**Kick-off: 5-tonne floor jack for van and light-lorry workshops**

Our workshop customers service vans and light lorries whose axles sit far in under the body. Their car jacks are too weak and too short, so mechanics crawl underneath to place bottle jacks. We will make a long hydraulic floor jack that one person can roll in, pump up and let down from outside the vehicle. The vehicle then goes onto stands.

**Volume and price:** 600 a year, in the middle of the market. Processes and suppliers are open.

**Lifting**
- Carry 5 t (49 kN) anywhere on the saddle without lasting bend.
- Slide under an axle with no part of the saddle above 165 mm. Lift to at least 500 mm.
- Keep the saddle level within 1 degree throughout.
- Refuse to lift more than 125% of the rating.

**Size**
- At every height the saddle stands at least 1,000 mm ahead of the handle.
- The length that goes under the vehicle passes a 250 mm sill with the saddle down.
- No more than 1,750 mm long with the handle upright, and 500 mm wide whichever way its wheels point.
- No more than 125 kg, so that two people can load it with a ramp.

**Use**
- No more than 400 N at the handle at full load, and no more than 100 full strokes for the whole lift.
- The mechanic needs both hands free to steer the jack while its empty saddle comes up to the axle.
- Lowering is controlled from the handle. A full load must not come down faster than 0.15 m/s, and the empty saddle must return by itself.
- The jack must roll under load, because the saddle's path may not be vertical.

**Surroundings and service**
- Concrete floors with water, grit and road salt.
- Seals will wear. A workshop must be able to take out the hydraulics without cutting a weld or removing what carries the saddle.

## Design

**Lifting from under 165 mm, a metre away**

The brief wants at least 335 mm of lift from under 165 mm. A vertical ram under the saddle would need three or more telescoping stages, and a metre of linkage back to the handle. I choose a swinging arm in a long, low frame, with the ram lying down behind it.

The arm is 375 mm long and swings from 17° below level to 58.6° above it. That gives 375 × (sin 58.6° + sin 17°) = 430 mm of travel. The middle of the dish goes from 141 to 571 mm, and its lobes stand at 155 mm when down.

The ram pushes on ears 125 mm below the arm's shaft. They pass 181 − 125 − 33 = 23 mm above the floor, so the crank can't grow much. The ram's force peaks with the arm about 15° above level: 49 kN × 362 / 120 = 148 kN. On a 63 mm bore that is 47.5 MPa. I allow 54 MPa with friction. A 50 mm bore would already need 75 MPa before friction.

The crank pin travels on an arc. A fixed cylinder would need another link and would put side load on the rod, so the whole power unit rocks about 7° on a trunnion shaft.

**A frame that isn't all thick plate**

Two 10 mm S500MC side plates stand 148 mm apart. Each takes 74 kN at the trunnion, which is 247 MPa of bearing pressure on a 30 mm shaft. Welded 8 mm doublers bring it to 74,000 / (30 × 18) = 137 MPa. Plates 18 mm thick throughout would do the same but add about 28 kg, and the jack would pass 125 kg.

The arm has two 15 mm cheeks, a 6 mm deck, a tubular hub and a length of hollow section across its nose. The hollow section makes both cheeks work when the load sits to one side.

With the load in the middle, the front wheels carry about 22.7 kN each, 26.5 mm out from the plates. Bending in the 24.8 mm axle is 22.7 kN × 26.5 / 1,497 mm³ = 402 MPa, too much for S355. A load at the saddle's side can bring it to about 670 MPa. The axle is hardened 42CrMo4. It should take no weld, so a thin tube around it ties the plates.

The plates run 19 mm off the floor, so 88 mm castors can't go beneath them. They sit outboard on bent brackets. With the saddle high and loaded at its rear edge, each castor sees about 8 kN. I buy castors rated at 1,000 kg static.

**Keeping the saddle level**

Fixed to the arm, the saddle would tilt by 76°. Two links make a parallelogram with the arm. When the saddle is down, the link line lies only 27.3 mm from the arm's line. A full load on a lobe turned to the front is 79 mm ahead of the pin, so the links take 49 × 79 / 27.3 = 142 kN, or 71 kN each. A 36 × 15 mm link, 375 mm long, buckles at about 149 kN. One such link alone would have no margin, so there are two.

**Pump, pedal and release**

The plunger is 15 mm with 29 mm of stroke, on a 32 mm crank. By volume alone, the whole lift takes 145 × 3,117 / (177 × 29) = 88 strokes. The hand force is 177 mm² × 54 MPa × 32 / 1,034 = 295 N, plus about 15 N for the return spring. An 18 mm plunger would need 425 N, and a 12 mm one 138 strokes.

A pedal on the handle's pivot line drives the same plunger, so a foot can bring the empty saddle up while both hands steer the jack. At full load the foot would need about 2 kN, so the handle does that work. A torsion spring keeps the handle standing meanwhile.

Twisting the handle turns the release spindle through a double joint that starts at the handle's pivot, a rod and a single joint. A 4.92 mm needle in a 5 mm bore leaves 0.62 mm². At 47.5 MPa that passes about 120 cm³/s, which lowers the saddle at roughly 0.12 m/s. The needle stays in for two turns. The third turn opens the valve for the empty arm, which a long tension spring pulls down.

A 4 mm ball on a 2 mm seat is the overload valve. At 57 MPa it needs 178 N of spring, set by a screw.

**Making 600 a year**

At this volume I avoid large dies. Plates, cheeks and links are laser cut. Castor brackets and fork are also bent, in a cold-forming grade of S355 with inside radii of about 1.25 thicknesses. The saddle bracket's S500MC bends to about 2, so its top stands 8 mm higher than S355 would need, which keeps the wider bends off the cheeks. Frame and arm are MIG welded in jigs, and their shaft, pin and stud holes are bored and reamed afterwards in one clamping, because welding moves them. Only then are the link studs welded in. Links and saddle bracket are bored to size, and the hole distances in frame, arm, links and bracket are each held within 0.05 mm.

The axle, both shafts and the pins of arm and saddle are turned, hardened and ground. The wheels are sand cast with draft and then bored. The saddle is pressed from a 12 mm blank. The base is milled from a C45 block, with straight drillings and plugged mouths. A casting would need a pattern, and its pores could leak at 57 MPa.

Castors, universal joints, seals, lined bushes, balls, circlips and screws are bought. Paint, hard chrome on ram and plunger, and a clip-on cover are meant to keep off wet and grit. The pins that arm and links turn on are blackened and greased, and their holes and the welded studs are masked before painting, because paint would fill their 0.05 mm of clearance.

Assembly starts with the painted weldments and a finished, filled power unit. The links go on their studs, the arm drops in from above, then come its shaft and the link pin. The power unit rises from below into the ram block and takes its trunnion shaft. Pedal, release line, fork, handle, wheels, castors and cover follow. For resealing, the cover, handle, push bars, release rod and arm spring come off, the trunnion shaft is drawn and one set screw eased. The unit drops out and the arm stays.

**Against the brief**

The model that follows still lacks three things, and all of them hold up its release: a link line that keeps the saddle level with the load on a lobe, a flow valve for lowering, and castors rated for rolling.

- **5 t anywhere without lasting bend:** to be tested. With the load in the middle, I estimate 350 MPa at the trunnion holes and about 420 MPa at the edges of the crank-pin and stem holes. S355 would bed in there, so side plates, cheeks and saddle bracket are S500MC, which yields at 500 MPa. The figure for the stem hole is reckoned for bends of 1.25 thicknesses. The wider ones let the saddle bed bear 5 mm further in, so the stress may be higher. It has to be worked out again for them before release, and that hole is the first place to measure. On the front lobe, a link stud sees 71 kN × 8 mm / 1,525 mm³ = 372 MPa. The studs are turned from S690QL plate, which yields at 690 MPa and takes a weld. They press hardest on the inner edge of their holes, where the doublers are still S355 and may bed in, so the pressure at that edge must be calculated and these holes measured too. A load test in the middle and on the lobes must confirm all this. With the arm level, the front lobe stands 26 mm behind the front axle. An axle 40 mm further back would leave the lobe 14 mm ahead of it, where the full load could tip the jack forward. The vehicle's axle belongs in the middle of the saddle.
- **Low and high saddle:** met, 155 mm over the lobes where 165 mm is allowed, and 571 mm where 500 mm is asked.
- **Level within 1°: missed low down with a full load on a front or rear lobe.** Six running clearances of 0.2 mm would allow 0.6 mm either way, and over 27.3 mm that is 1.3°. They are 0.05 mm, like the crank pin's, and reaming the stud holes with the shaft holes keeps such close pins from binding. Each stud can also be welded 0.025 mm off the middle of its hole. With the hole distances that is 0.15 + 0.025 + 0.2 = 0.375 mm, or 0.79°. A load in the middle shortens the links by only 0.02 mm, which makes 0.83°, to be measured. On the front lobe, each link shortens by 71,000 × 375 / (540 × 210,000) = 0.23 mm. That makes 0.61 mm, or 1.3°, before studs and pins give. The link line has to lie further from the arm's without bringing the links nearer the floor, and that layout has to be worked out.
- **Overload below 125%:** 119% by calculation, to be tested. Each valve is set on the finished jack, before the cover goes on, to open at 105% with the arm 15° above level. At full height the same load needs 12% less oil pressure, so there the valve opens at 105 / 0.88 = 119%. Set on a stand to 110%, it would open only at about 125%, and higher still if friction is lower than I allow. The test must also show that 5 t still rises on a lobe, where the pins rub more.
- **Reach:** met. At full height, where it is least, the saddle's middle is 1,129 mm from the handle's pivot and its rear lobe 1,129 − 73 = 1,056 mm, against 1,000 mm.
- **Sill:** met, 222 mm under a sill of 250 mm.
- **Length and width:** length met, about 1,590 mm over pedal and wheels, with 1,750 mm allowed. The width is about 450 mm with the castors swung out, to be checked again with those that replace them.
- **Mass:** about 111 kg estimated, to be weighed. That is heavy for one person to lift at one end.
- **Strokes:** not shown. The plunger's volume alone gives 88 of the 100 allowed, but under load the oil in the pump compresses and some leaks back. That loss has to be worked out, and the strokes counted at full load.
- **Hand force:** 310 N before friction in the pump and its pins. I expect under 400 N, to be tested.
- **Hands free:** met by the pedal.
- **Lowering at 0.15 m/s: not shown for two turns, missed on the third.** The 0.12 m/s needs exactly 0.08 mm between the needle's and the bore's diameters; 0.02 mm more passes a quarter more oil, which makes about 0.15 m/s. On the third turn the gap is about nine times larger, and a loaded saddle would drop too fast. A pressure-compensated flow valve before the release seat must hold the oil to 120 cm³/s at any opening: 120,000 / 3,117 × 362 / 120 = 116 mm/s, which leaves room for the valve's scatter. The base may have to grow.
- **Empty return:** to be tested.
- **Rolling under load:** to be tested. The jack runs on two wheels and two swivel castors, but the castors' rating is a static one, and a load at the saddle's side puts more on one of them. Castors rated for rolling must replace them and still swing within the 250 − 84 = 166 mm beside each side plate; each sees about 8 kN with the load at the saddle's rear edge, and the worst share has to be worked out. The power unit passes only 17 mm above the floor, and the links' front ends only 11 mm with the saddle down, so the floor must be clear.
- **Water, grit and salt:** to be tested.
- **Service:** met, no weld is cut and the arm stays in the frame.
- **Price:** not costed. Quotes for 600 a year have to show whether it suits the middle of the market.

design.py (build123d, millimetres) builds the pieces and their assembly, and ends with product, the parts list, where each made piece names the folder of its shop programs. Its other words: bodies: what moves as one, the first standing still; joins: how the copies of a body hold; joints: a tree, each at 0 in the pose drawn; stops: copies that meet at the end of a range; loops: pins that close a linkage; rolls: how it runs on the floor; springs: their two ends; order: each copy with the way it comes from, and how far; show: about six seconds of the product at work; along: threaded on before the wire is fixed; carries: the load of its use; yearly: how many are made in a year; spec: the ratings, loads, sizes and flows of such a product; unit: two parts of one bought reducer or screw. Part 1 of 3:

FILE: design.py
"""Long-chassis hydraulic trolley jack, 5 t."""
from math import acos, atan2, degrees, radians, sqrt, tan

from build123d import *


CUT, UP = Mode.SUBTRACT, (Align.CENTER, Align.CENTER, Align.MIN)
AHEAD, BACK, ACROSS, RISE, DOWN = (1, 0, 0), (-1, 0, 0), (0, -1, 0), (0, 0, 1), (0, 0, -1)
FIT, PLAY, GAP = 0.05, 0.2, 0.5  # close running fit, in reamed holes; loose fit; room beside a lever
ROOM, WIDE_ROOM = 1, 1.5  # beside rolled plate; beside a bent leg
CIRCLIPS = {12: (11.5, 1, 2.1), 25: (23.9, 1.2, 3), 30: (28.6, 1.5, 3.5), 35: (33, 1.5, 3.9)}  # DIN 471: groove, thickness, width
BUSHES = {12: (14, 12), 15: (17, 15), 18: (20, 12), 35: (39, 40)}  # ISO 3547: outside, length
GLANDS = {2: (1.6, 2.7), 3: (2.35, 4)}  # by O-ring cord: depth from the sealed face, width
COLLARS = {12: (22, 12), 18: (32, 14)}  # DIN 705: outside, length
LOCK_WASHERS = {6: (6.4, 11, 0.7), 8: (8.4, 15, 0.8)}  # DIN 6798: bore, outside, thickness
PIN_END = 6  # beyond what a circlip holds
M6 = (6, 1)  # diameter and pitch of grease nipple and set screws; these go in with locking compound

# Frame. A Vector is a place in the side view: from the tail, above the floor.
SIDE_T, PLATE, INSIDE = 10, 12, 74
OUTSIDE = INSIDE + SIDE_T
TAIL, TAIL_LOW, KEEL, NOSE, CREST = Vector(2, 164), Vector(-8, 75), Vector(118, 19), Vector(1460, 100), Vector(918, 222)
PIVOT, TIE, TRUNNION, ARM_SHAFT = Vector(28, 110), Vector(156, 64), Vector(526, 96), Vector(956, 181)
SHAFT_D, TIE_D, PROUD = 30, 12, 10
SHIM_D, SHIM_T = 42, 1  # picked to suit the width of the welded frame
CROSS_W, CROSS_T, CROSS_AT, CROSS_SUNK = 50, 20, 842, 2
DOUBLER_D, DOUBLER_T = 50, 8
HUB_Y = INSIDE - DOUBLER_T - ROOM
COVER_T, COVER_AT, COVER_L, COVER_H, COVER_Y = 0.8, 58, 824, 21, OUTSIDE + 1
COVER_BEND, COVER_FREE = 93.5, 4  # as it sits, and how much further it is bent

# Wheels and castors
WHEEL_D, WHEEL_W, WHEEL_HUB_D, WHEEL_HUB_W, WHEEL_DRAFT = 114, 48, 60, 52, 1.5  # the tread has draft
AXLE, AXLE_D, AXLE_L, TUBE_D, TUBE_WALL = Vector(1436, WHEEL_D / 2), 25, 300, 30, 2
WHEEL_Y, WASHER_T, SPLIT_D, SPLIT_LEAN = OUTSIDE + GAP + WHEEL_HUB_W / 2, 4, 5, -20
WASHER_Y = WHEEL_Y + WHEEL_HUB_W / 2 + GAP
SPLIT_Y = WASHER_Y + WASHER_T + SPLIT_D / 2
CASTOR_X, CASTOR_Y, CASTOR_H, CASTOR_HOLES, CASTOR_PLATE = 281, 160, 88, (55, 70), 5
CASTOR_D, CASTOR_W, CASTOR_CROWN, CASTOR_LEG, CASTOR_T, CASTOR_PIN, TRAIL, SWIVEL = 58, 28, 77, 16, 5, 12, 35, 52
WING_T, WING_REAR, WING_BEND, WING_HOLE = 8, 236, 320, 6.6
WING_REACH = (118, 127, 114)  # of a castor bracket at its rear, middle and front
WING_FLANGE = ((0, 34), (22, 32), (30, 12), (WING_REACH[2], 1))  # reach, depth under the bend
GUSSET_T, GUSSET_H = 6, 36
GUSSET_X = WING_REAR + GUSSET_T / 2  # flush with the bracket's rear edge, clear of the castor's swivel

# Lift arm, links and saddle
ARM_L, ARM_REST, ARM_SINK = 375, -14, 3  # let right down, the arm lies ARM_SINK lower than it stands here
CRANK, CRANK_PIN_D, HUB_D, CHEEK_Y, CHEEK_T, EAR_R, TIP_R, TIP_PIN_D, NIPPLE_AT = 125, 35, 52, 23, 15, 33, 23, 25, -45
CHEEK_OUT = CHEEK_Y + CHEEK_T
BOX_L, BOX_H, BOX_WALL, TIP_SCREW_Y, TIP_GROOVE_D, TIP_GROOVE_W = 100, 40, 5, 8, 23, 7  # EN 10219 hollow section round the tip pin
DECK_T, DECK_W, DECK_SLOPE, DECK_REAR, DECK_FRONT, PRONG_L, PRONG_W = 6, 130, -15, -32, 309, 40, 9
LINK_OFFSET, LINK_PIN_D, STUD_PROUD = Vector(31, -38), 25, 4
LINK_W, LINK_T, LINK_R, LINK_PIN_END, ACCESS_D = 36, 15, 22, 4.5, 27
BRACKET_T, BRACKET_R, BRACKET_X, BRACKET_TOP, BRACKET_L = 10, 20, 9, 49, 94  # its steel bends to 2 thicknesses
BRACKET_Y = CHEEK_OUT + WIDE_ROOM + BRACKET_T
LINK_Y = BRACKET_Y + ROOM
LINK_OUT = LINK_Y + LINK_T
SADDLE_X, SADDLE_R, SADDLE_FLAT, DISH_R, LOBE_R, LOBE_AT = 6, 60, 18, 120, 23, 50
SADDLE_T = 12
STEM_D, BED_D, BED_T, BED_FLAT, BED_SLOPE, BED_SKIRT = 30, 110, 9, 36, 15, 6
STEM_PROUD, STEM_BEVEL = 1.5, 7.5  # the stem's crown

# Power unit, from the trunnion along the ram
BORE, ROD_D, STROKE, CYLINDER_D, CYLINDER_PITCH, THREAD_L, RELIEF_W, TANK_D, TANK_BORE = 63, 45, 145, 80, 2, 22, 4, 110, 104
BASE_REAR, BASE_FRONT, BOSS_D, SPIGOT = -72, 46, 50, 14
NOSE_D, NOSE_L, NOSE_LAND, NOSE_SEAL, ENTRY_D = 75, 12, 9, 4, 66  # the cylinder's sealed end, and its mouth
HALF, MOUTH = TANK_D / 2, BASE_FRONT + SPIGOT
FLOOR, THREAD_CORE, THREAD_AT = MOUTH - THREAD_L - NOSE_L, CYLINDER_D - 1.08 * CYLINDER_PITCH, NOSE_L + CYLINDER_PITCH
PISTON_AT, PISTON_L, RAM_STOP, RAM_EYE, RAM_END_D, ROD_END, ROD_TAPER = 5, 42, 82, 362, 40, 262, 10
BLOCK_W, BLOCK_H, BLOCK_BACK, BLOCK_FRONT, TENON_D, TENON_L = 2 * (CHEEK_Y - ROOM), 50, 54, 25, 20, 18
SHOULDER, BLOCK_SCREW = RAM_EYE - BLOCK_BACK, TENON_L / 2 - BLOCK_BACK
CUP_AT, CUP_D, CUP_W, BAND_AT, BAND_W, BAND_T = 11, 53, 8, 27, 10, 1.5
NUT_AT, NUT_DEPTH, NUT_FLANGE, NUT_GUIDE, SPANNER_R, SPANNER_D = FLOOR + RAM_STOP + STROKE, THREAD_L + 1, 8, 24, 33, 8
CYLINDER_L, TANK_L = NUT_AT - FLOOR - 1, NUT_AT - NUT_DEPTH + SPIGOT - BASE_FRONT
VENT_AT, FILLER_AT, FILLER_D = CYLINDER_L - THREAD_L - 10, 45, 10
PEG, PEG_D, PEG_NECK, PEG_L, PEG_DEPTH, PEG_Y, CRANK_PEG_Y = (16, -45), 8, 5.5, 40, 28, 64.5, 60.5

# Pump and valves; pairs are places across the ram
VALVE_X, STACK_Y, OVERLOAD_Y, PUMP, RELEASE, DELIVERY = -36, -25, 40, (-32, -24), (16, -23), (-20, 23)
FEED_Z, SPILL_Z, SUCTION_Z, RETURN_Z, OIL_D, TANK_OIL_D = -8, 21, -37.5, -42, 6, 7
INLET, OUTLET, OVERLOAD = (6, 5, -30), (9, 7.5, 18), (4, 2, 0)  # ball, and bore and height of the seat that it coins
VALVE_BORE, PLUG_L, SEAL_T, GUIDE_T, GUIDE_CUP, GUIDE_DEPTH, ADJUSTER_Z = 10.5, 12, 1.5, 3, 3, 1, 30
OVERLOAD_THREAD = (16, 1.5)  # its core lets a 12 mm drill chuck down to the seat
OVERLOAD_BORE = OVERLOAD_THREAD[0] - OVERLOAD_THREAD[1]
OUTLET_LIFT, OVERLOAD_LIFT, STOP_D, STOP_L, PUMP_WAY, PUMP_WAY_D = 7, 1, 4, 40, (-27, -20), 5
BARREL_L, BARREL_AF, BARREL_DEPTH, PORT_D, PORT_PITCH, PORT_RELIEF, PORT_L, PORT_DEPTH = 94, 32, 84, 20, 1.5, 17.7, 25, 29
PLUNGER_D, PLUNGER_L, PLUNGER_EYE, PLUNGER_HEAD, TONGUE_L, SEAT_T, PUMP_ROOM = 15, 88, 16, 24, 28, 3, 33
PLUNGER_SHANK, PLUNGER_SEALS, PLUNGER_BAND, PLUNGER_BAND_W, BACKUP_T = 62, (76, 68), 80, 5.6, 1.3
RELEASE_DEPTH, SPINDLE_SEAL, DRAIN_X, SEAT_X, LAND_D, LEAD_IN, SHANK_D, RELEASE_TURNS = 32, -32, -25, -21, 15, 0.5, 14, 3
SEAT_D, SEAT_L, NEEDLE_D, NEEDLE_L, NEEDLE_TIP = 5, 6, 4.92, 3, (3.7, 5.5)
SPINDLE_X = BASE_REAR + RELEASE_TURNS * PORT_PITCH  # the shoulder that meets the keeper
SPINDLE_THREAD = (SPINDLE_X + 2, SPINDLE_X + 2 + PORT_D)
KEEPER_L, KEEPER_W, KEEPER_SCREWS = 62, 30, (-21, 21)

# Springs, drawn as tubes: wire, outside diameter
ARM_SPRING, PUMP_SPRING, INLET_SPRING, OUTLET_SPRING, OVERLOAD_SPRING = (2.2, 16), (5.5, 50), (0.4, 5.6), (0.6, 7), (2.2, 13.5)

# Fork, handle and pedal, from the pivot
LEAN, SWING, FORK_T, FORK_Y, FORK_W, FORK_TOP, PIVOT_D = 3, 54, 12, 58.5, 54, 57, 18
PIVOT_TIP, LUG_Y, LUG_R, LUG_TOP, SPACER_D, SPACER_WALL, SPACER_L = 14, 15.5, 16, 15, 25, 3, 7.5
SOCKET_D, SOCKET_WALL, SOCKET_TOP, BOLT_AT, BOLT_HOLE, FORK_HOLE = 42.4, 4, 145, 100, 9, 20
COIL_WIRE, COIL_D, COIL_TURNS, COIL_PITCH, COIL_Y, ARBOR_D, ARBOR_L = 3.8, 44, 4, 3.9, 36, 36, 20  # handle spring
HANDLE_D, HANDLE_WALL, HANDLE_FROM, HANDLE_L, HANDLE_TOP = 33.7, 2.6, 116, 1034, 1052
BAR_D, BAR_L, GRIP_BORE, GRIP_D, GRIP_L, GRIP_END, GRIP_FLANGE = 21.3, 252, 20, 28, 110, 3, 38
PEDAL_CRANK, PUSH_L, PUSH_W, PUSH_T, PUSH_ARCH, CLEVIS_D = 32, 293, 18, 8, 9, 12
KNEE, TREAD_T, TREAD_W, TREAD_L, TREAD_BEND, TREAD_R = Vector(-87, 115), 3, 66, 36, 55, 10
JOINT_D, JOINT_BORE, JOINT_HUB, JOINT_SEAT, JOINT_PIN, JOINT_PIN_D, JOINT_SCREWS = 25, 12, 28, 14, 21, 5, (0, 120)
JOINT_LINK, JOINT_SPAN, JOINT_X, NECK_D, HANGER_W, HANGER_T, COLLAR_GAP = 30, 358.3, -117, 18, 28, 8, 1.5
TANG, SPINDLE_TANG = (15, 32), (JOINT_X + 12, JOINT_X + 35)  # the squares of handle and spindle


def polar(radius, angle):
    return Vector(radius, 0).rotate(Axis.Z, angle)


def heading(way):
    return degrees(atan2(way.Y, way.X))


def meet(a, reach_a, b, reach_b):
    """Where two links from a and b meet, under the line between them."""
    span = (b - a).length
    return a + polar(reach_a, heading(b - a) - degrees(acos((reach_a**2 + span**2 - reach_b**2) / (2 * reach_a * span))))


def perch(ball, bore):
    """Height of a ball's centre over the edge of a bore."""
    return sqrt(ball**2 - bore**2) / 2


def bend_radius(t):
    return round(1.25 * t)


def coil_bore(spring):
    return spring[1] - 2 * spring[0]


def coil_leg(place, r, way):
    """The heading at which a leg leaves the handle spring, toward the nose (1) or the tail (-1), to bear under a round at this place; and its length."""
    miss = (COIL_D + COIL_WIRE) / 2 + r
    return heading(place) + way * degrees(acos(miss / place.length)), round(sqrt(place.length**2 - miss**2)) + 10


def on_unit(x, z):
    return TRUNNION + Vector(x, z).rotate(Axis.Z, TILT)


TIP = polar(ARM_L, ARM_REST)
CRANK_HOME, CRANK_OUT = (heading(meet(TRUNNION, FLOOR + RAM_EYE + out, ARM_SHAFT, CRANK) - ARM_SHAFT) for out in (0, STROKE))
EAR, LIFT = polar(CRANK, CRANK_HOME + ARM_SINK), CRANK_OUT - CRANK_HOME - ARM_SINK
CRANK_PIN, STUD, TIP_PIN, LINK_PIN = ARM_SHAFT + EAR, ARM_SHAFT + LINK_OFFSET, ARM_SHAFT + TIP, ARM_SHAFT + TIP + LINK_OFFSET
TILT, RAM_AT = heading(CRANK_PIN - TRUNNION), (CRANK_PIN - TRUNNION).length - RAM_EYE
PLUNGER_X = BASE_REAR - SEAL_T - BARREL_L - PUMP_ROOM - SEAT_T
PLUNGER_PIN = on_unit(PLUNGER_X - PLUNGER_EYE, PUMP[1])
PEDAL_PIN = meet(PIVOT, PEDAL_CRANK, PLUNGER_PIN, PUSH_L)
CLEVIS_GRIP = PLATE + 2 * (PUSH_T + GAP)
INLET_Z, OUTLET_Z, OVERLOAD_Z = (seat + perch(ball, bore) for ball, bore, seat in (INLET, OUTLET, OVERLOAD))
GUIDE_Z, STOP_Z = OVERLOAD_Z + perch(OVERLOAD[0], GUIDE_CUP), INLET_Z + INLET[0] / 2
INLET_LIFT = OUTLET_Z - OUTLET[0] / 2 - STOP_Z - STOP_L  # until the pin in its spring meets the outlet ball

# Where each spring begins and ends along its axis
PEG_TO_PEG, HOOK_R = CRANK_PIN - on_unit(*PEG) + (0, 0, PEG_Y - CRANK_PEG_Y), (PEG_NECK + ARM_SPRING[0]) / 2
ARM_SPAN = (-HOOK_R, PEG_TO_PEG.length + HOOK_R)
PUMP_SPAN = (0, SEAL_T + BARREL_L + PUMP_ROOM)
INLET_SPAN = (INLET_Z + perch(INLET[0], coil_bore(INLET_SPRING)), OUTLET_Z - perch(OUTLET[0], coil_bore(INLET_SPRING)))
OUTLET_SPAN = (OUTLET_Z + perch(OUTLET[0], coil_bore(OUTLET_SPRING)), HALF + SEAL_T - PLUG_L)
OVERLOAD_SPAN = (GUIDE_Z + GUIDE_T, ADJUSTER_Z)

# The handle spring's wire, from under the tie rod to under the rear edge of the fork's back
COIL_START, LONG_LEG = coil_leg(TIE - PIVOT, TIE_D / 2, 1)
COIL_END, SHORT_LEG = coil_leg(Vector(-FORK_W / 2, FORK_TOP - FORK_T).rotate(Axis.Z, LEAN), 0, -1)
COIL_WRAP = 360 * COIL_TURNS + COIL_END - COIL_START
COIL_L = COIL_PITCH * COIL_WRAP / 360
COIL_ROOTS = [polar(COIL_D / 2, turn) + (0, 0, z) for turn, z in ((COIL_START, -COIL_L / 2), (COIL_END, COIL_L / 2))]
COIL_TIPS = COIL_ROOTS[0] + polar(LONG_LEG, COIL_START - 90), COIL_ROOTS[1] + polar(SHORT_LEG, COIL_END + 90)

# The base's ports: mouth, way, flat-bottomed steps (diameter, depth), thread (diameter, pitch, depth)
PORTS = {
    "pump": ((BASE_REAR, *PUMP), AHEAD, [(PORT_D - PORT_PITCH, PORT_DEPTH)], (PORT_D, PORT_PITCH, PORT_DEPTH - 2.5)),
    "release": ((BASE_REAR, *RELEASE), AHEAD, [(PORT_D - PORT_PITCH, RELEASE_DEPTH), (LAND_D, SEAT_X - BASE_REAR)], (PORT_D, PORT_PITCH, RELEASE_DEPTH - 2.5)),
    **{f"keeper screw {n}": ((BASE_REAR, RELEASE[0], RELEASE[1] + z), AHEAD, [(6.8, 18)], (8, 1.25, 15)) for n, z in enumerate(KEEPER_SCREWS, 1)},
    "check valves": ((VALVE_X, STACK_Y, HALF), DOWN, [(VALVE_BORE, HALF - OUTLET[2]), (OUTLET[1], HALF - INLET[2])], (12, 1.5, PLUG_L + 2)),
    "overload": ((VALVE_X, OVERLOAD_Y, HALF), DOWN, [(OVERLOAD_BORE, HALF - OVERLOAD[2])], (*OVERLOAD_THREAD, HALF - ADJUSTER_Z + 4)),
    "feed": ((VALVE_X, HALF, FEED_Z), ACROSS, [(9, 12)], (10, 1, 9)),
    "drain": ((DRAIN_X, RELEASE[0], -HALF), RISE, [(9, 18)], (10, 1, 9)),
    "inlet seat": ((VALVE_X, STACK_Y, -HALF), RISE, [(9, 12), (INLET[1], HALF + INLET[2] + 1)], (10, 1, 9)),
}
OILWAYS = (  # start, way, diameter, depth
    ((MOUTH, STACK_Y, SUCTION_Z), BACK, TANK_OIL_D, MOUTH - VALVE_X - 1),  # reservoir to inlet valve
    ((BASE_REAR + PORT_DEPTH, *PUMP_WAY), AHEAD, PUMP_WAY_D, VALVE_X - BASE_REAR - PORT_DEPTH),  # pump to the room between the balls, over the inlet ball's reach
    ((FLOOR, *DELIVERY), BACK, OIL_D, FLOOR - VALVE_X),  # outlet valve to cylinder, clear above the valve's seat
    ((VALVE_X, HALF, FEED_Z), ACROSS, OIL_D, HALF - STACK_Y),  # the room between the balls to overload valve
    ((VALVE_X, OVERLOAD_Y, OVERLOAD[2]), DOWN, OVERLOAD[1], OVERLOAD[2] - FEED_Z),  # overload seat
    ((MOUTH, OVERLOAD_Y, SPILL_Z), BACK, TANK_OIL_D, MOUTH - VALVE_X),  # overload valve to reservoir
    ((FLOOR, *RELEASE), BACK, OIL_D, FLOOR - SEAT_X - SEAT_L),  # cylinder to release seat
    ((DRAIN_X, RELEASE[0], RETURN_Z), RISE, OIL_D, RELEASE[1] - RETURN_Z),  # drain of the release valve
    ((MOUTH, RELEASE[0], RETURN_Z), BACK, TANK_OIL_D, MOUTH - DRAIN_X),  # drain to reservoir
)


# Features, for the piece that is being built

def round_bar(d, start, end, mode=Mode.ADD):
    with Locations((0, 0, min(start, end))):
        Cylinder(d / 2, abs(end - start), align=UP, mode=mode)


def taper(d, end_d, start, end, mode=Mode.ADD):
    with Locations((0, 0, start)):
        Cone(d / 2, end_d / 2, end - start, align=UP, mode=mode)


def hex_bar(flats, start, end, mode=Mode.ADD):
    with BuildSketch(Plane.XY.offset(start)) as hexagon:
        RegularPolygon(flats / 2, 6, major_radius=False)
    extrude(hexagon.sketch, end - start, mode=mode)


def square_bar(corners, start, end):
    """Slides in the square bore of a DIN 808 joint."""
    with BuildSketch(Plane.XY.offset(start)) as square:
        Circle(corners / 2)
        Rectangle(JOINT_BORE - PLAY, JOINT_BORE - PLAY, mode=Mode.INTERSECT)
    extrude(square.sketch, end - start)


def groove(root, start, end):
    with BuildSketch(Plane.XZ) as section:
        with Locations((root / 2, min(start, end))):
            Rectangle(10, abs(end - start), align=Align.MIN)
    revolve(section.sketch, Axis.Z, mode=CUT)


def circlip_groove(d, start, way=1):
    groove(CIRCLIPS[d][0], start, start + way * (CIRCLIPS[d][1] + 0.1))


def seal_groove(bore, cord, middle, backup=0, way=-1):
    depth, width = GLANDS[cord]
    groove(bore - 2 * depth, middle - way * width / 2, middle + way * (width / 2 + backup))


def drilled(at, along, d, depth, point=True):
    with Locations(Plane(at, z_dir=along)):
        Cylinder(d / 2, depth, align=UP, mode=CUT)
        if point:
            with Locations((0, 0, depth)):
                Cone(d / 2, 0, 0.3 * d, align=UP, mode=CUT)


def eyes(d, *places):
    with Locations(*places):
        Circle(d / 2, mode=CUT)


def bridge(half, top, middle, length, t, r):
    """The back and both bends of a sheet bent to an inverted U."""
    with BuildSketch(Plane.ZY.offset(-middle)) as section:
        with Locations((0, top - t - r)):
            SlotOverall(2 * half, 2 * (r + t))
            SlotOverall(2 * (half - t), 2 * r, mode=CUT)
            Rectangle(2 * half, r + t, align=(Align.CENTER, Align.MAX), mode=CUT)
    extrude(section.sketch, length / 2, both=True)

def legs(half, t):
    return Plane.XY.offset(half - t), Plane.XY.offset(-half)


def rims(piece, *circles):
    """The round edges about the z axis, each given as (nominal diameter, z)."""
    return [e for e in piece.edges().filter_by(GeomType.CIRCLE) for d, z in circles
            if abs(2 * e.radius - d) < 0.3 and (e.arc_center - Vector(0, 0, z)).length < 0.01]


# Frame

def make_side_plate():
    with BuildPart() as plate:
        with BuildSketch() as outline:
            Polygon(TAIL, TAIL_LOW, KEEL, (NOSE.X, KEEL.Y), NOSE, CREST, align=None)
            fillet(outline.vertices(), 12)
            eyes(SHAFT_D, TRUNNION, ARM_SHAFT)
            eyes(PIVOT_D, PIVOT)
            eyes(TIE_D + PLAY, TIE)
            eyes(LINK_PIN_D, STUD)
            eyes(AXLE_D + PLAY, AXLE)
            eyes(ACCESS_D, LINK_PIN)  # lets the link pin through
        extrude(amount=SIDE_T)
    return plate.part


def make_arm_doubler():  # lengthens the seats of arm shaft and link stud
    with BuildPart() as doubler:
        with BuildSketch():
            SlotCenterPoint(LINK_OFFSET / 2, LINK_OFFSET, DOUBLER_D)
            eyes(SHAFT_D, (0, 0))
            eyes(LINK_PIN_D, LINK_OFFSET)
        extrude(amount=DOUBLER_T, dir=RISE)
    return doubler.part


def make_trunnion_doubler():
    return make_ring(SHAFT_D, DOUBLER_D, DOUBLER_T)


def make_cross_bar():
    with BuildPart() as bar:
        Box(CROSS_W, 2 * INSIDE, CROSS_T, align=(Align.MIN, Align.CENTER, Align.MIN))
    return bar.part


def make_tie_rod():
    with BuildPart() as rod:
        Cylinder(TIE_D / 2, 2 * (OUTSIDE + PROUD))
    return rod.part

def make_lug():  # bears the inner end of a pivot pin
    reach = FORK_W / 2 + CROSS_W - 8
    with BuildPart() as lug:
        with BuildSketch():
            Circle(LUG_R)
            Polygon((0, -LUG_R), (reach, 0), (reach, LUG_TOP), (FORK_W / 2, LUG_TOP), (FORK_W / 2, 2 * LUG_TOP), polar(LUG_R, 115), align=None)
            eyes(PIVOT_TIP, (0, 0))
        extrude(amount=SIDE_T)
    return lug.part


def make_rod_guide():  # hangs from the rear cross bar
    with BuildPart() as guide:
        with BuildSketch():
            Circle(HANGER_W / 2)
            Rectangle(HANGER_W, 54, align=(Align.CENTER, Align.MIN))
            eyes(JOINT_BORE + 1.5, (0, 0))
        extrude(amount=HANGER_T)
    return guide.part


def make_axle_tube():  # ties the plates, so that the hardened axle inside it takes no weld
    return make_ring(TUBE_D - 2 * TUBE_WALL, TUBE_D, 2 * INSIDE)


def make_axle():
    with BuildPart() as axle:
        Cylinder((AXLE_D - PLAY) / 2, AXLE_L)
        chamfer(rims(axle, (AXLE_D, AXLE_L / 2), (AXLE_D, -AXLE_L / 2)), 1.5)
        for z in (SPLIT_Y, -SPLIT_Y):
            drilled((0, AXLE_D / 2, z), ACROSS, SPLIT_D, AXLE_D)
    return axle.part


def wing_top():
    """The flat top of a castor bracket, from the start of its bend and from the side plate."""
    rear = WING_REAR - WING_BEND
    with BuildSketch() as top:
        with BuildLine():
            Polyline((rear, WING_REACH[0]), (rear, 0), (0, 0), (0, WING_REACH[2]))
            ThreePointArc((0, WING_REACH[2]), (rear / 2, WING_REACH[1]), (rear, WING_REACH[0]))
        make_face()
        with Locations((CASTOR_X - WING_BEND, CASTOR_Y - OUTSIDE)), GridLocations(*CASTOR_HOLES, 2, 2):
            Circle(WING_HOLE / 2, mode=CUT)
    return top.sketch


def wing_edge():
    """The free edge of a castor bracket's flange."""
    with BuildLine() as edge:
        FilletPolyline(*WING_FLANGE, radius=10)
    return edge.line


def make_left_castor_bracket():
    r = bend_radius(WING_T)
    with BuildPart() as bracket:
        extrude(wing_top(), WING_T, dir=RISE)
        revolve(bracket.faces().sort_by(Axis.X)[-1], Axis((0, 0, -r), (0, 1, 0)), 90)
        with BuildSketch(Plane((r + WING_T, 0, -r), (0, 1, 0), BACK)):
            with BuildLine():
                add(wing_edge())
                Polyline(WING_FLANGE[0], (0, 0), (WING_REACH[2], 0), WING_FLANGE[-1])
            make_face()
        extrude(amount=WING_T, dir=BACK)
    return bracket.part


def make_right_castor_bracket():
    return make_left_castor_bracket().mirror(Plane.XZ)


def make_gusset():  # under the rear edge of a castor bracket
    with BuildPart() as gusset:
        with BuildSketch():
            Polygon((0, 0), (0, -GUSSET_H), (WING_REACH[2], -4), (WING_REACH[2], 0), align=None)
        extrude(amount=GUSSET_T)
    return gusset.part


def make_cover():
    """Its flanges lean in, and spring onto the side plates."""
    lip = Vector(COVER_Y, 0) + polar(COVER_H, -COVER_BEND)
    with BuildPart() as cover:
        with BuildSketch(Plane.YZ):
            with BuildLine():
                FilletPolyline((-lip.X, lip.Y), (-COVER_Y, 0), (COVER_Y, 0), lip, radius=bend_radius(COVER_T))
                offset(amount=COVER_T, side=Side.LEFT)
            make_face()
        extrude(amount=COVER_L, dir=AHEAD)
        fillet(cover.edges().filter_by(lambda edge: edge.length < 1).group_by(Axis.Z)[0], 2)
    return cover.part


def make_wheel(stock=0):
    """With stock on the hub's faces, the casting."""
    rim, hub, side, end = WHEEL_D / 2, WHEEL_HUB_D / 2, WHEEL_W / 2, WHEEL_HUB_W / 2
    edge = rim - side * tan(radians(WHEEL_DRAFT))
    with BuildPart() as wheel:
        with BuildSketch(Plane.XZ) as half:
            Polygon((0, 0), (rim, 0), (edge, side), (hub + end - side, side), (hub - stock, end + stock), (0, end + stock), align=None)
            fillet(half.vertices().filter_by_position(Axis.Y, side - 1, side + 1), 3)
            mirror(about=Plane.XZ)
        revolve()
        if not stock:
            Cylinder(AXLE_D / 2, WHEEL_HUB_W, mode=CUT)
            chamfer(rims(wheel, (AXLE_D, -end)), 1)
    return wheel.part


# Lift arm, links and saddle

def make_cheek():
    rear, front = (Vector(x, HUB_D / 2).rotate(Axis.Z, DECK_SLOPE) for x in (DECK_REAR, DECK_FRONT))
    neck, belly, throat = TIP + (-47, 21.5), TIP + (-50, -44), TIP + (-36, -25)  # clear of the bracket and of the link pin's path
    with BuildPart() as cheek:
        with BuildSketch() as outline:
            with BuildLine():
                ear = CenterArc(EAR, EAR_R, 170, 103)
                tip = CenterArc(TIP, TIP_R, -87, 179)
                Polyline(ear @ 1, belly, throat, tip @ 0)
                Polyline(tip @ 1, neck, front, rear, polar(HUB_D / 2 + 20, 165), ear @ 0)
            make_face()
            fillet([outline.vertices().sort_by_distance(corner)[0] for corner in (neck, belly, throat)], 15)
            eyes(HUB_D + PLAY, (0, 0))
            with Locations(polar(HUB_D / 2, 90 + DECK_SLOPE)):
                Rectangle(32, 20, rotation=DECK_SLOPE, mode=CUT)  # the deck closes the hub's seat
            eyes(CRANK_PIN_D, EAR)
            eyes(TIP_PIN_D, TIP)
        extrude(amount=CHEEK_T)
    return cheek.part


def make_nose_box():  # closes the arm's nose, so that both cheeks carry a load on the saddle's rim
    with BuildPart() as box:
        with BuildSketch(), Locations((TIP_PIN_D / 2 + ROOM + BOX_WALL - BOX_L / 2, 0)):
            RectangleRounded(BOX_L, BOX_H, 2 * BOX_WALL)
            RectangleRounded(BOX_L - 2 * BOX_WALL, BOX_H - 2 * BOX_WALL, BOX_WALL, mode=CUT)
        extrude(amount=CHEEK_Y, both=True)
        for z in (TIP_SCREW_Y, -TIP_SCREW_Y):
            drilled((0, BOX_H / 2, z), ACROSS, M6[0], BOX_WALL)  # for the tip pin's set screws, reached through the stem's hole
    return box.part


def make_deck():
    with BuildPart() as deck:
        with BuildSketch() as outline:
            with Locations((DECK_REAR, 0)):
                Rectangle(DECK_FRONT + PRONG_L - DECK_REAR, DECK_W, align=(Align.MIN, Align.CENTER))
            with Locations((DECK_FRONT + PRONG_L, 0)):
                Rectangle(2 * PRONG_L, DECK_W - 2 * PRONG_W, mode=CUT)
            fillet(outline.vertices(), 2)
        extrude(amount=DECK_T)
    return deck.part


def make_hub():
    with BuildPart() as hub:
        Cylinder(HUB_D / 2, 2 * HUB_Y)
        Cylinder(SHAFT_D / 2, 2 * INSIDE, mode=CUT)
        drilled((0, 0, 0), ACROSS, M6[0], HUB_D)  # for the grease nipple
    return hub.part


def grooved_pin(d, half, end):
    """A pin with a circlip groove outside what it holds at each end."""
    with BuildPart() as pin:
        Cylinder((d - FIT) / 2, 2 * (half + end))
        chamfer(pin.edges().filter_by(GeomType.CIRCLE), 1)
        for side in (1, -1):
            circlip_groove(d, side * (half + GAP), side)
    return pin.part


def make_shaft():
    return grooved_pin(SHAFT_D, OUTSIDE + SHIM_T, PROUD - SHIM_T)


def make_crank_pin():
    with BuildPart() as pin:
        add(grooved_pin(CRANK_PIN_D, CHEEK_OUT, PIN_END))
        drilled((0, 0, CHEEK_OUT + PIN_END), DOWN, PEG_D, PEG_DEPTH)
    return pin.part


def make_tip_pin():
    with BuildPart() as pin:
        Cylinder((TIP_PIN_D - FIT) / 2, 2 * BRACKET_Y)
        chamfer(pin.edges().filter_by(GeomType.CIRCLE), 0.5)
        for z in (TIP_SCREW_Y, -TIP_SCREW_Y):
            groove(TIP_GROOVE_D, z - TIP_GROOVE_W / 2, z + TIP_GROOVE_W / 2)  # for a set screw
    return pin.part


def make_link():
    with BuildPart() as link:
        with BuildSketch() as outline:
            Rectangle(ARM_L, LINK_W, align=(Align.MIN, Align.CENTER))  # narrower than its eyes, to pass the hub at full height
            with Locations((0, 0), (ARM_L, 0)):
                Circle(LINK_R)
            with Locations((ARM_L, 0)):
                Rectangle(LINK_R, LINK_R, align=Align.MIN)
            fillet(outline.vertices().filter_by_position(Axis.X, 1, ARM_L - 1), 20)
            fillet(outline.vertices().sort_by_distance((ARM_L + LINK_R, LINK_R))[0], 3)
            eyes(LINK_PIN_D, (0, 0), (ARM_L, 0))
        extrude(amount=LINK_T)
    return link.part


def make_link_stud():
    with BuildPart() as stud:
        round_bar(LINK_PIN_D - FIT, LINK_Y - PIN_END, OUTSIDE + STUD_PROUD)
        chamfer(stud.edges().filter_by(GeomType.CIRCLE), 1)
        circlip_groove(LINK_PIN_D, LINK_Y - ROOM, -1)
    return stud.part


def make_link_pin():
    return grooved_pin(LINK_PIN_D, LINK_OUT, LINK_PIN_END)


def bracket_leg():
    """A leg of the saddle bracket about the tip pin, up to the start of its bend."""
    rear, front, top = BRACKET_X - BRACKET_L / 2, BRACKET_X + BRACKET_L / 2, BRACKET_TOP - BRACKET_T - BRACKET_R
    low = LINK_OFFSET.Y - LINK_R
    with BuildSketch() as leg:
        Polygon((front, top), (rear, top), (rear, -10), (BRACKET_X, low), (front, low), align=None)
        fillet(leg.vertices().sort_by(Axis.Y)[:3], 20)
    return leg.sketch


def make_saddle_bracket():
    with BuildPart() as bracket:
        with BuildSketch(*legs(BRACKET_Y, BRACKET_T)):
            add(bracket_leg())
            eyes(TIP_PIN_D, (0, 0))
            eyes(LINK_PIN_D, LINK_OFFSET)
        extrude(amount=BRACKET_T)
        bridge(BRACKET_Y, BRACKET_TOP, BRACKET_X, BRACKET_L, BRACKET_T, BRACKET_R)
        drilled((SADDLE_X, BRACKET_TOP, 0), ACROSS, STEM_D, BRACKET_T)
    return bracket.part


def bed_span():
    """How far apart the saddle bed's skirts stand, to sit on the bracket's bends."""
    r = BRACKET_R + BRACKET_T
    return 2 * (BRACKET_Y - r + sqrt(r**2 - (r - BED_SKIRT)**2))


def make_saddle_bed():  # bears the saddle at its middle and near its rim, and straddles the bracket
    hole, rim = STEM_D / 2, BED_D / 2
    top = BED_T + (rim - 1 - BED_FLAT) * tan(radians(BED_SLOPE))
    with BuildPart() as bed:
        with BuildSketch(Plane.XZ):
            Polygon((hole, -BED_SKIRT), (rim - BED_SKIRT, -BED_SKIRT), (rim, 2), (rim, top), (rim - 1, top), (BED_FLAT, BED_T), (hole, BED_T), align=None)
        revolve()
        Box(BED_D, bed_span(), BED_SKIRT, align=(Align.CENTER, Align.CENTER, Align.MAX), mode=CUT)
    return bed.part


def dish(depth):
    """What lies over the saddle's hollow face, or over a face at this depth under it."""
    with BuildPart() as form:
        with BuildSketch(Plane.XZ):
            with Locations((0, SADDLE_T + DISH_R)):
                SlotCenterToCenter(2 * SADDLE_FLAT, 2 * (DISH_R + depth))
            Rectangle(DISH_R, DISH_R, align=Align.MIN, mode=Mode.INTERSECT)
        revolve()
    return form.part


def saddle_outline(trim=0):
    with BuildSketch() as outline:
        Circle(SADDLE_R + trim)
        with PolarLocations(LOBE_AT, 4, 45):
            Circle(LOBE_R + trim)
    return outline.sketch


def make_saddle():
    with BuildPart() as saddle:
        add(dish(SADDLE_T))
        add(dish(0), mode=CUT)
        extrude(saddle_outline(), DISH_R, mode=Mode.INTERSECT)
        round_bar(STEM_D, 0, SADDLE_T, CUT)
    return saddle.part


def make_stem():
    with BuildPart() as stem:
        round_bar(STEM_D - PLAY, -BRACKET_T - PIN_END, BED_T + SADDLE_T + STEM_PROUD)
        chamfer(stem.edges().sort_by(Axis.Z)[0], 1.5)
        chamfer(stem.edges().sort_by(Axis.Z)[-1], STEM_BEVEL)
        circlip_groove(STEM_D, -BRACKET_T - ROOM, -1)
    return stem.part


# Power unit

def make_base():
    with BuildPart() as spigot:
        round_bar(TANK_BORE - PLAY, BASE_FRONT, MOUTH)
        seal_groove(TANK_BORE, 3, MOUTH - SPIGOT / 2)
        chamfer(rims(spigot, (TANK_BORE, MOUTH)), 1)
    with BuildPart() as socket:
        round_bar(NOSE_D, FLOOR, MOUTH)
        taper(NOSE_D, NOSE_D + 2, FLOOR + NOSE_LAND, FLOOR + NOSE_L)  # leads the cylinder's seal in
        round_bar(CYLINDER_D + GAP, FLOOR + NOSE_L, FLOOR + NOSE_L + RELIEF_W)
        round_bar(CYLINDER_D, FLOOR + NOSE_L, MOUTH)  # M80 x 2
    with BuildPart() as base:
        with Locations((BASE_REAR, 0)):
            Box(BASE_FRONT - BASE_REAR, TANK_D, TANK_D, align=(Align.MIN, Align.CENTER, Align.CENTER))
        Cylinder(BOSS_D / 2, 2 * HUB_Y, rotation=(90, 0, 0))
        Cylinder(SHAFT_D / 2, 2 * INSIDE, rotation=(90, 0, 0), mode=CUT)
        add(spigot.part, rotation=(0, 90, 0))
        add(socket.part, rotation=(0, 90, 0), mode=CUT)
        drilled((PEG[0], HALF, PEG[1]), ACROSS, PEG_D, PEG_DEPTH)
        for mouth, way, steps, (thread, _, tapped) in PORTS.values():
            for d, depth in (*steps, (thread, tapped)):
                drilled(mouth, way, d, depth, False)
        with Locations(Plane((BASE_REAR + RELEASE_DEPTH, *RELEASE), z_dir=AHEAD)):
            Cone(LAND_D / 2 + LEAD_IN, LAND_D / 2, LEAD_IN / tan(radians(30)), align=UP, mode=CUT)  # leads the spindle's seal in
        drilled((SEAT_X, *RELEASE), AHEAD, SEAT_D, SEAT_L, False)
        for oilway in OILWAYS:
            drilled(*oilway)
    return base.part


def make_cylinder():
    entry = VENT_AT - SPANNER_D / 2 - 1
    with BuildPart() as tube:
        round_bar(NOSE_D - FIT, 0, THREAD_AT)
        round_bar(CYLINDER_D, THREAD_AT, CYLINDER_L)  # M80 x 2 at both ends
        round_bar(BORE, 0, CYLINDER_L, CUT)
        taper(BORE, ENTRY_D, entry - 6, entry, CUT)  # the piston's seal passes the holes untouched, and is led in here
        round_bar(ENTRY_D, entry, CYLINDER_L, CUT)
        seal_groove(NOSE_D, 3, NOSE_SEAL, BAND_T, 1)
        chamfer(rims(tube, (CYLINDER_D, THREAD_AT), (CYLINDER_D, CYLINDER_L)), 1.5)
        chamfer(rims(tube, (NOSE_D, 0)), 0.5)
        with Locations((0, 0, VENT_AT)), PolarLocations(0, 2, 45, 180):  # beyond the piston's reach: for a hook spanner, and to open the rod side to the reservoir
            Cylinder(SPANNER_D / 2, TANK_D, rotation=(90, 0, 0), mode=CUT)
    return tube.part


def make_reservoir():
    """With the cylinder's rod side it holds 0.7 litre of jack oil, under an air space."""
    with BuildPart() as tube:
        round_bar(TANK_D, 0, TANK_L)
        round_bar(TANK_BORE, 0, TANK_L, CUT)
        chamfer(rims(tube, (TANK_BORE, 0), (TANK_BORE, TANK_L)), 1)
        drilled((0, 0, FILLER_AT), ACROSS, FILLER_D, TANK_D)
    return tube.part


def make_top_nut():
    depth, width = GLANDS[3]
    nose = CYLINDER_D + 5
    with BuildPart() as nut:
        round_bar(TANK_BORE - PLAY, -NUT_DEPTH, 0)
        round_bar(TANK_D, SPIGOT - NUT_DEPTH, NUT_FLANGE)
        round_bar(nose, NUT_FLANGE, NUT_GUIDE)
        chamfer(rims(nut, (TANK_BORE, -NUT_DEPTH), (TANK_D, NUT_FLANGE), (nose, NUT_GUIDE)), 1)
        seal_groove(TANK_BORE, 3, SPIGOT / 2 - NUT_DEPTH)
        round_bar(CYLINDER_D, -NUT_DEPTH, 0, CUT)  # M80 x 2
        round_bar(CYLINDER_D + GAP, -RELIEF_W, 0, CUT)
        round_bar(ROD_D, 0, NUT_GUIDE, CUT)
        round_bar(ROD_D + 2 * depth, (NUT_GUIDE - width) / 2, (NUT_GUIDE + width) / 2, CUT)
        for y in (SPANNER_R, -SPANNER_R):
            drilled((0, y, NUT_GUIDE), DOWN, SPANNER_D, SPANNER_D)  # for a pin spanner
    return nut.part


def make_ram():
    with BuildPart() as ram:
        round_bar(RAM_END_D, 0, PISTON_AT)  # keeps the oilways open
        round_bar(BORE - PLAY, PISTON_AT, PISTON_L)
        round_bar(BORE - 5, PISTON_L, RAM_STOP)  # meets the top nut
        round_bar(ROD_D - 2 * FIT, RAM_STOP, ROD_END)
        taper(ROD_D - 2 * FIT, RAM_END_D, ROD_END, ROD_END + ROD_TAPER)  # leads the rod seal on
        round_bar(RAM_END_D, ROD_END, SHOULDER)
        round_bar(TENON_D - 2 * FIT, SHOULDER, SHOULDER + TENON_L)
        chamfer(rims(ram, (BORE, PISTON_AT), (TENON_D, SHOULDER + TENON_L)), 1)
        groove(CUP_D, CUP_AT - GAP, CUP_AT + CUP_W + BAND_T)
        groove(BORE - 2 * BAND_T, BAND_AT, BAND_AT + BAND_W)
        groove(TENON_D - 4, RAM_EYE + BLOCK_SCREW - 3.5, RAM_EYE + BLOCK_SCREW + 3.5)  # for a set screw
    return ram.part

def make_ram_block():
    """Stays on the crank pin; with its set screw eased, the power unit draws out of it."""
    with BuildPart() as block:
        with Locations((-BLOCK_BACK, 0)):
            Box(BLOCK_BACK + BLOCK_FRONT, BLOCK_W, BLOCK_H, align=(Align.MIN, Align.CENTER, Align.CENTER))
        drilled((0, BLOCK_W / 2, 0), ACROSS, BUSHES[CRANK_PIN_D][0], BLOCK_W)
        drilled((-BLOCK_BACK, 0, 0), AHEAD, TENON_D, TENON_L + 2)
        drilled((BLOCK_SCREW, 0, 0), DOWN, M6[0], BLOCK_H)
    return block.part


def make_pump_barrel():
    seat, depth = BUSHES[PLUNGER_D]
    with BuildPart() as barrel:
        hex_bar(BARREL_AF, -BARREL_L, 0)
        round_bar(PORT_D, 0, PORT_L)  # M20 x 1.5, tightened to 200 N m
        groove(PORT_RELIEF, 0, 3)
        drilled((0, 0, -BARREL_L), RISE, PLUNGER_D - PLAY, BARREL_DEPTH + 1)
        round_bar(PLUNGER_D, -BARREL_L, BARREL_DEPTH - BARREL_L, CUT)
        round_bar(OIL_D, -BARREL_L, PORT_L, CUT)
        round_bar(seat, -BARREL_L, depth - BARREL_L, CUT)
        taper(PLUNGER_D + 1, PLUNGER_D, depth - BARREL_L, depth + 2 - BARREL_L, CUT)  # leads the seals in
        chamfer(rims(barrel, (PORT_D, PORT_L), (seat, -BARREL_L)), 1)
    return barrel.part

def make_plunger():
    with BuildPart() as plunger:
        round_bar(PLUNGER_D - FIT, 0, PLUNGER_SHANK)  # runs in the barrel's bush
        taper(PLUNGER_D - FIT, PLUNGER_D - 3 * FIT, PLUNGER_SHANK, PLUNGER_SHANK + 2)
        round_bar(PLUNGER_D - 3 * FIT, PLUNGER_SHANK + 2, PLUNGER_L)  # its guide band keeps this end off the bore
        round_bar(PLUNGER_HEAD, -TONGUE_L, 0)
        chamfer(rims(plunger, (PLUNGER_D, PLUNGER_L), (PLUNGER_HEAD, -TONGUE_L)), 1)
        for z in PLUNGER_SEALS:
            seal_groove(PLUNGER_D, 2, z, BACKUP_T)
        groove(PLUNGER_D - 2 * BAND_T, PLUNGER_BAND, PLUNGER_BAND + PLUNGER_BAND_W)
        with Locations((0, PLATE, -TONGUE_L), (0, -PLATE, -TONGUE_L)):
            Box(PLUNGER_HEAD, PLATE, TONGUE_L - SEAT_T, align=UP, mode=CUT)
        drilled((0, PLATE / 2, -PLUNGER_EYE), ACROSS, CLEVIS_D, PLATE)
    return plunger.part


def make_release_spindle():
    with BuildPart() as spindle:
        square_bar(SHANK_D, *SPINDLE_TANG)
        round_bar(SHANK_D, SPINDLE_TANG[1], SPINDLE_X)
        round_bar(PORT_RELIEF, SPINDLE_X, SPINDLE_THREAD[0])  # keeps the thread off the keeper
        round_bar(PORT_D, *SPINDLE_THREAD)  # M20 x 1.5
        round_bar(LAND_D - 2 * FIT, SPINDLE_X, SPINDLE_SEAL + 4)
        round_bar(SEAT_D + 3, SPINDLE_X, SEAT_X - 3)
        taper(SEAT_D + 3, SEAT_D - 1, SEAT_X - 3, SEAT_X + 1)  # shuts on the seat's edge
        round_bar(NEEDLE_D, SEAT_X, SEAT_X + NEEDLE_L)  # for two turns it holds the rated load under 0.15 m/s
        taper(NEEDLE_D, NEEDLE_TIP[0], SEAT_X + NEEDLE_L, SEAT_X + NEEDLE_TIP[1])  # the third lets the empty arm down
        chamfer(rims(spindle, (PORT_D, SPINDLE_THREAD[1])), 1)
        seal_groove(LAND_D, 2, SPINDLE_SEAL)
    return spindle.part


def make_keeper():
    """Stops the release spindle before its seal leaves the bore."""
    with BuildPart() as keeper:
        with BuildSketch():
            Rectangle(KEEPER_L, KEEPER_W)
            eyes(SHANK_D + GAP, (0, 0))
            eyes(BOLT_HOLE, *[(x, 0) for x in KEEPER_SCREWS])
        extrude(amount=PLATE)
    return keeper.part


def make_ball_guide():
    spigot = coil_bore(OVERLOAD_SPRING) - GAP
    with BuildPart() as guide:
        round_bar(OVERLOAD_BORE - 1, 0, GUIDE_T)
        round_bar(spigot, GUIDE_T, GUIDE_T + 6)
        chamfer(rims(guide, (spigot, GUIDE_T + 6)), 0.5)
        drilled((0, 0, 0), RISE, GUIDE_CUP, GUIDE_DEPTH)
    return guide.part


def make_spring(spring, span):
    return make_ring(coil_bore(spring), spring[1], span[1] - span[0])


def make_arm_spring():
    with BuildPart() as spring:
        add(make_spring(ARM_SPRING, ARM_SPAN))
        for z in (-ARM_SPAN[0], ARM_SPAN[1]):
            drilled((0, ARM_SPRING[1], z), ACROSS, PEG_D, 2 * ARM_SPRING[1])  # its hooks take the pegs
    return spring.part


# Fork, handle and pedal

def fork_leg():
    top = FORK_TOP - FORK_T - bend_radius(FORK_T)
    with BuildSketch() as leg:
        with BuildLine():
            eye = CenterArc((0, 0), LUG_R, 210, 120)
            Polyline(eye @ 1, (FORK_W / 2, LUG_TOP), (FORK_W / 2, top), (-FORK_W / 2, top), (-FORK_W / 2, LUG_TOP), eye @ 0)
        make_face()
    return leg.sketch


def make_fork():
    with BuildPart() as fork:
        with BuildSketch(*legs(FORK_Y, FORK_T)):
            add(fork_leg())
            eyes(PIVOT_D, (0, 0))
        extrude(amount=FORK_T)
        bridge(FORK_Y, FORK_TOP, 0, FORK_W, FORK_T, bend_radius(FORK_T))
        drilled((0, FORK_TOP, 0), ACROSS, FORK_HOLE, FORK_T)
    return fork.part


def make_socket():
    with BuildPart() as socket:
        round_bar(SOCKET_D, FORK_TOP, SOCKET_TOP)
        round_bar(SOCKET_D - 2 * SOCKET_WALL, FORK_TOP, SOCKET_TOP, CUT)
        drilled((0, 0, BOLT_AT), ACROSS, BOLT_HOLE, SOCKET_D)
    return socket.part


def make_pivot_pin():
    with BuildPart() as pin:
        round_bar(PIVOT_D - 2 * FIT, LUG_Y + SIDE_T + GAP, OUTSIDE + PROUD)
        round_bar(PIVOT_TIP - PLAY, LUG_Y, INSIDE)
        chamfer(rims(pin, (PIVOT_D, OUTSIDE + PROUD), (PIVOT_TIP, LUG_Y)), 1)
    return pin.part


def make_spacer():  # between pedal lever and fork
    return make_ring(SPACER_D - 2 * SPACER_WALL, SPACER_D, SPACER_L)


def make_handle_spring():  # keeps the handle up while the pedal is trodden; its coils are drawn as a ring
    with BuildPart() as spring:
        with BuildSketch(Plane.XZ), Locations((COIL_D / 2, 0)):
            SlotCenterToCenter(COIL_L, COIL_WIRE + 2 * FIT, rotation=90)
        revolve()
        for root, tip in zip(COIL_ROOTS, COIL_TIPS):
            with Locations(Plane(root, z_dir=tip - root)):
                Cylinder(COIL_WIRE / 2, (tip - root).length, align=UP)
    return spring.part


def make_arbor():  # inside the handle spring
    return make_ring(PIVOT_D, ARBOR_D, ARBOR_L)


def make_handle_foot():
    spigot, end = HANDLE_D - 2 * HANDLE_WALL - PLAY, HANDLE_FROM + 35
    with BuildPart() as foot:
        square_bar(NECK_D - 2, *TANG)
        round_bar(NECK_D, TANG[1], FORK_TOP)
        round_bar(HANDLE_D, FORK_TOP, HANDLE_FROM)
        round_bar(spigot, HANDLE_FROM, end)
        chamfer(rims(foot, (HANDLE_D, FORK_TOP), (HANDLE_D, HANDLE_FROM), (spigot, end)), 1.5)
        groove(22.5, BOLT_AT - BOLT_HOLE / 2, BOLT_AT + BOLT_HOLE / 2)  # the handle bolt runs here
    return foot.part


def make_handle_tube():
    with BuildPart() as tube:
        round_bar(HANDLE_D, HANDLE_FROM, HANDLE_TOP)
        round_bar(HANDLE_D - 2 * HANDLE_WALL, HANDLE_FROM, HANDLE_TOP, CUT)
        drilled((0, HANDLE_D, HANDLE_L), ACROSS, BAR_D + PLAY, 2 * HANDLE_D)
    return tube.part


def make_handle_bar():
    return make_ring(BAR_D - 2 * HANDLE_WALL, BAR_D, BAR_L)


def make_grip(hollow=True):
    with BuildPart() as grip:
        round_bar(GRIP_D, 0, GRIP_L)
        round_bar(GRIP_FLANGE, 0, GRIP_END)
        fillet(rims(grip, (GRIP_D, GRIP_L), (GRIP_D, GRIP_END)), 2.5)
        fillet(rims(grip, (GRIP_FLANGE, GRIP_END)), 1.5)
        with Locations(*[(0, 0, z) for z in range(15, GRIP_L - 8, 12)]):
            Torus(GRIP_D / 2 + 3.7, 4, mode=CUT)
        if hollow:
            round_bar(GRIP_BORE, 0, GRIP_L - GRIP_END, CUT)
    return grip.part


def make_pedal_lever():
    heel = [Vector(-FORK_W / 2, FORK_TOP + y).rotate(Axis.Z, LEAN) for y in (-FORK_T - 3, 2)]  # the fork's rear edge bears here
    horn = [Vector(place).rotate(Axis.Z, LEAN - SWING) for place in ((50, 0), (50, LUG_TOP), (19, LUG_TOP))]  # meets the cross bar at full stroke
    eye, belly = PEDAL_PIN - PIVOT, Vector(-54, 13)
    with BuildPart() as lever:
        with BuildSketch() as outline:
            with BuildLine():
                low = CenterArc(eye, 15, 215, 60)
                Polyline(low @ 1, *horn, polar(22, 40), *heel, KNEE + polar(60, -TREAD_BEND), KNEE, KNEE + (-18, 0), belly, low @ 0)
            make_face()
            fillet(outline.vertices().sort_by_distance(KNEE)[0], TREAD_R)
            fillet(outline.vertices().sort_by_distance(belly)[0], 60)
            eyes(BUSHES[PIVOT_D][0], (0, 0))
            eyes(BUSHES[CLEVIS_D][0], eye)
        extrude(amount=PLATE)
    return lever.part


def tread_form(skin, length=TREAD_L, width=TREAD_W):
    """What lies under the tread, with a skin over it; the ribs are embossed."""
    fall = TREAD_BEND / 2
    rear, front, level, slope = polar(length, 180 + fall), polar(length, -fall), polar(1, 90 + fall), polar(1, 90 - fall)
    with BuildPart() as rib:
        with BuildSketch():
            SlotCenterToCenter(14, 2 * (2 + skin))
            split(bisect_by=Plane.XZ)
        revolve(axis=Axis.X)
    with BuildPart() as form:
        with BuildSketch() as section:
            Polygon(rear + level * skin, rear - level * 20, front - slope * 20, front + slope * skin, (0, skin / slope.Y), align=None)
            fillet(section.vertices().sort_by(Axis.Y)[-1], TREAD_R + skin)
        extrude(amount=width / 2, both=True)
        for middle, normal, turn in ((polar(20, 180 + fall), level, -25), (polar(20, -fall), slope, 25)):
            with Locations(Plane(middle - normal, middle, normal)), GridLocations(0, TREAD_W / 3, 1, 3):
                add(rib.part, rotation=(0, 0, turn))
    return form.part


def make_tread():
    with BuildPart() as tread:
        add(tread_form(TREAD_T))
        add(tread_form(0), mode=CUT)
    return tread.part


def make_push_bar():  # arches over the tie rod
    ends = (0, 0), (PUSH_L, 0)
    with BuildPart() as bar:
        with BuildSketch():
            SlotArc(Edge.make_three_point_arc(ends[0], (PUSH_L / 2, PUSH_ARCH), ends[1]), PUSH_W)
            with Locations(*ends):
                Circle(CLEVIS_D - 1)
            eyes(CLEVIS_D, *ends)
        extrude(amount=PUSH_T, dir=RISE)
    return bar.part


def make_release_rod():
    with BuildPart() as rod:
        round_bar(JOINT_BORE, JOINT_SEAT, JOINT_SPAN - JOINT_SEAT)
        drilled((0, JOINT_BORE, JOINT_PIN), ACROSS, JOINT_PIN_D, 2 * JOINT_BORE)
    return rod.part


# Bought parts

def make_ring(bore, outside, length, slit=0):
    with BuildPart() as ring:
        round_bar(outside, 0, length)
        round_bar(bore, 0, length, CUT)
        if slit:
            Box(slit, outside, length, align=(Align.CENTER, Align.MAX, Align.MIN), mode=CUT)
    return ring.part


def make_circlip(d):
    root, thickness, width = CIRCLIPS[d]
    return make_ring(root, root + 2 * width, thickness, d / 8)


def make_bush(d):
    return make_ring(d, *BUSHES[d])
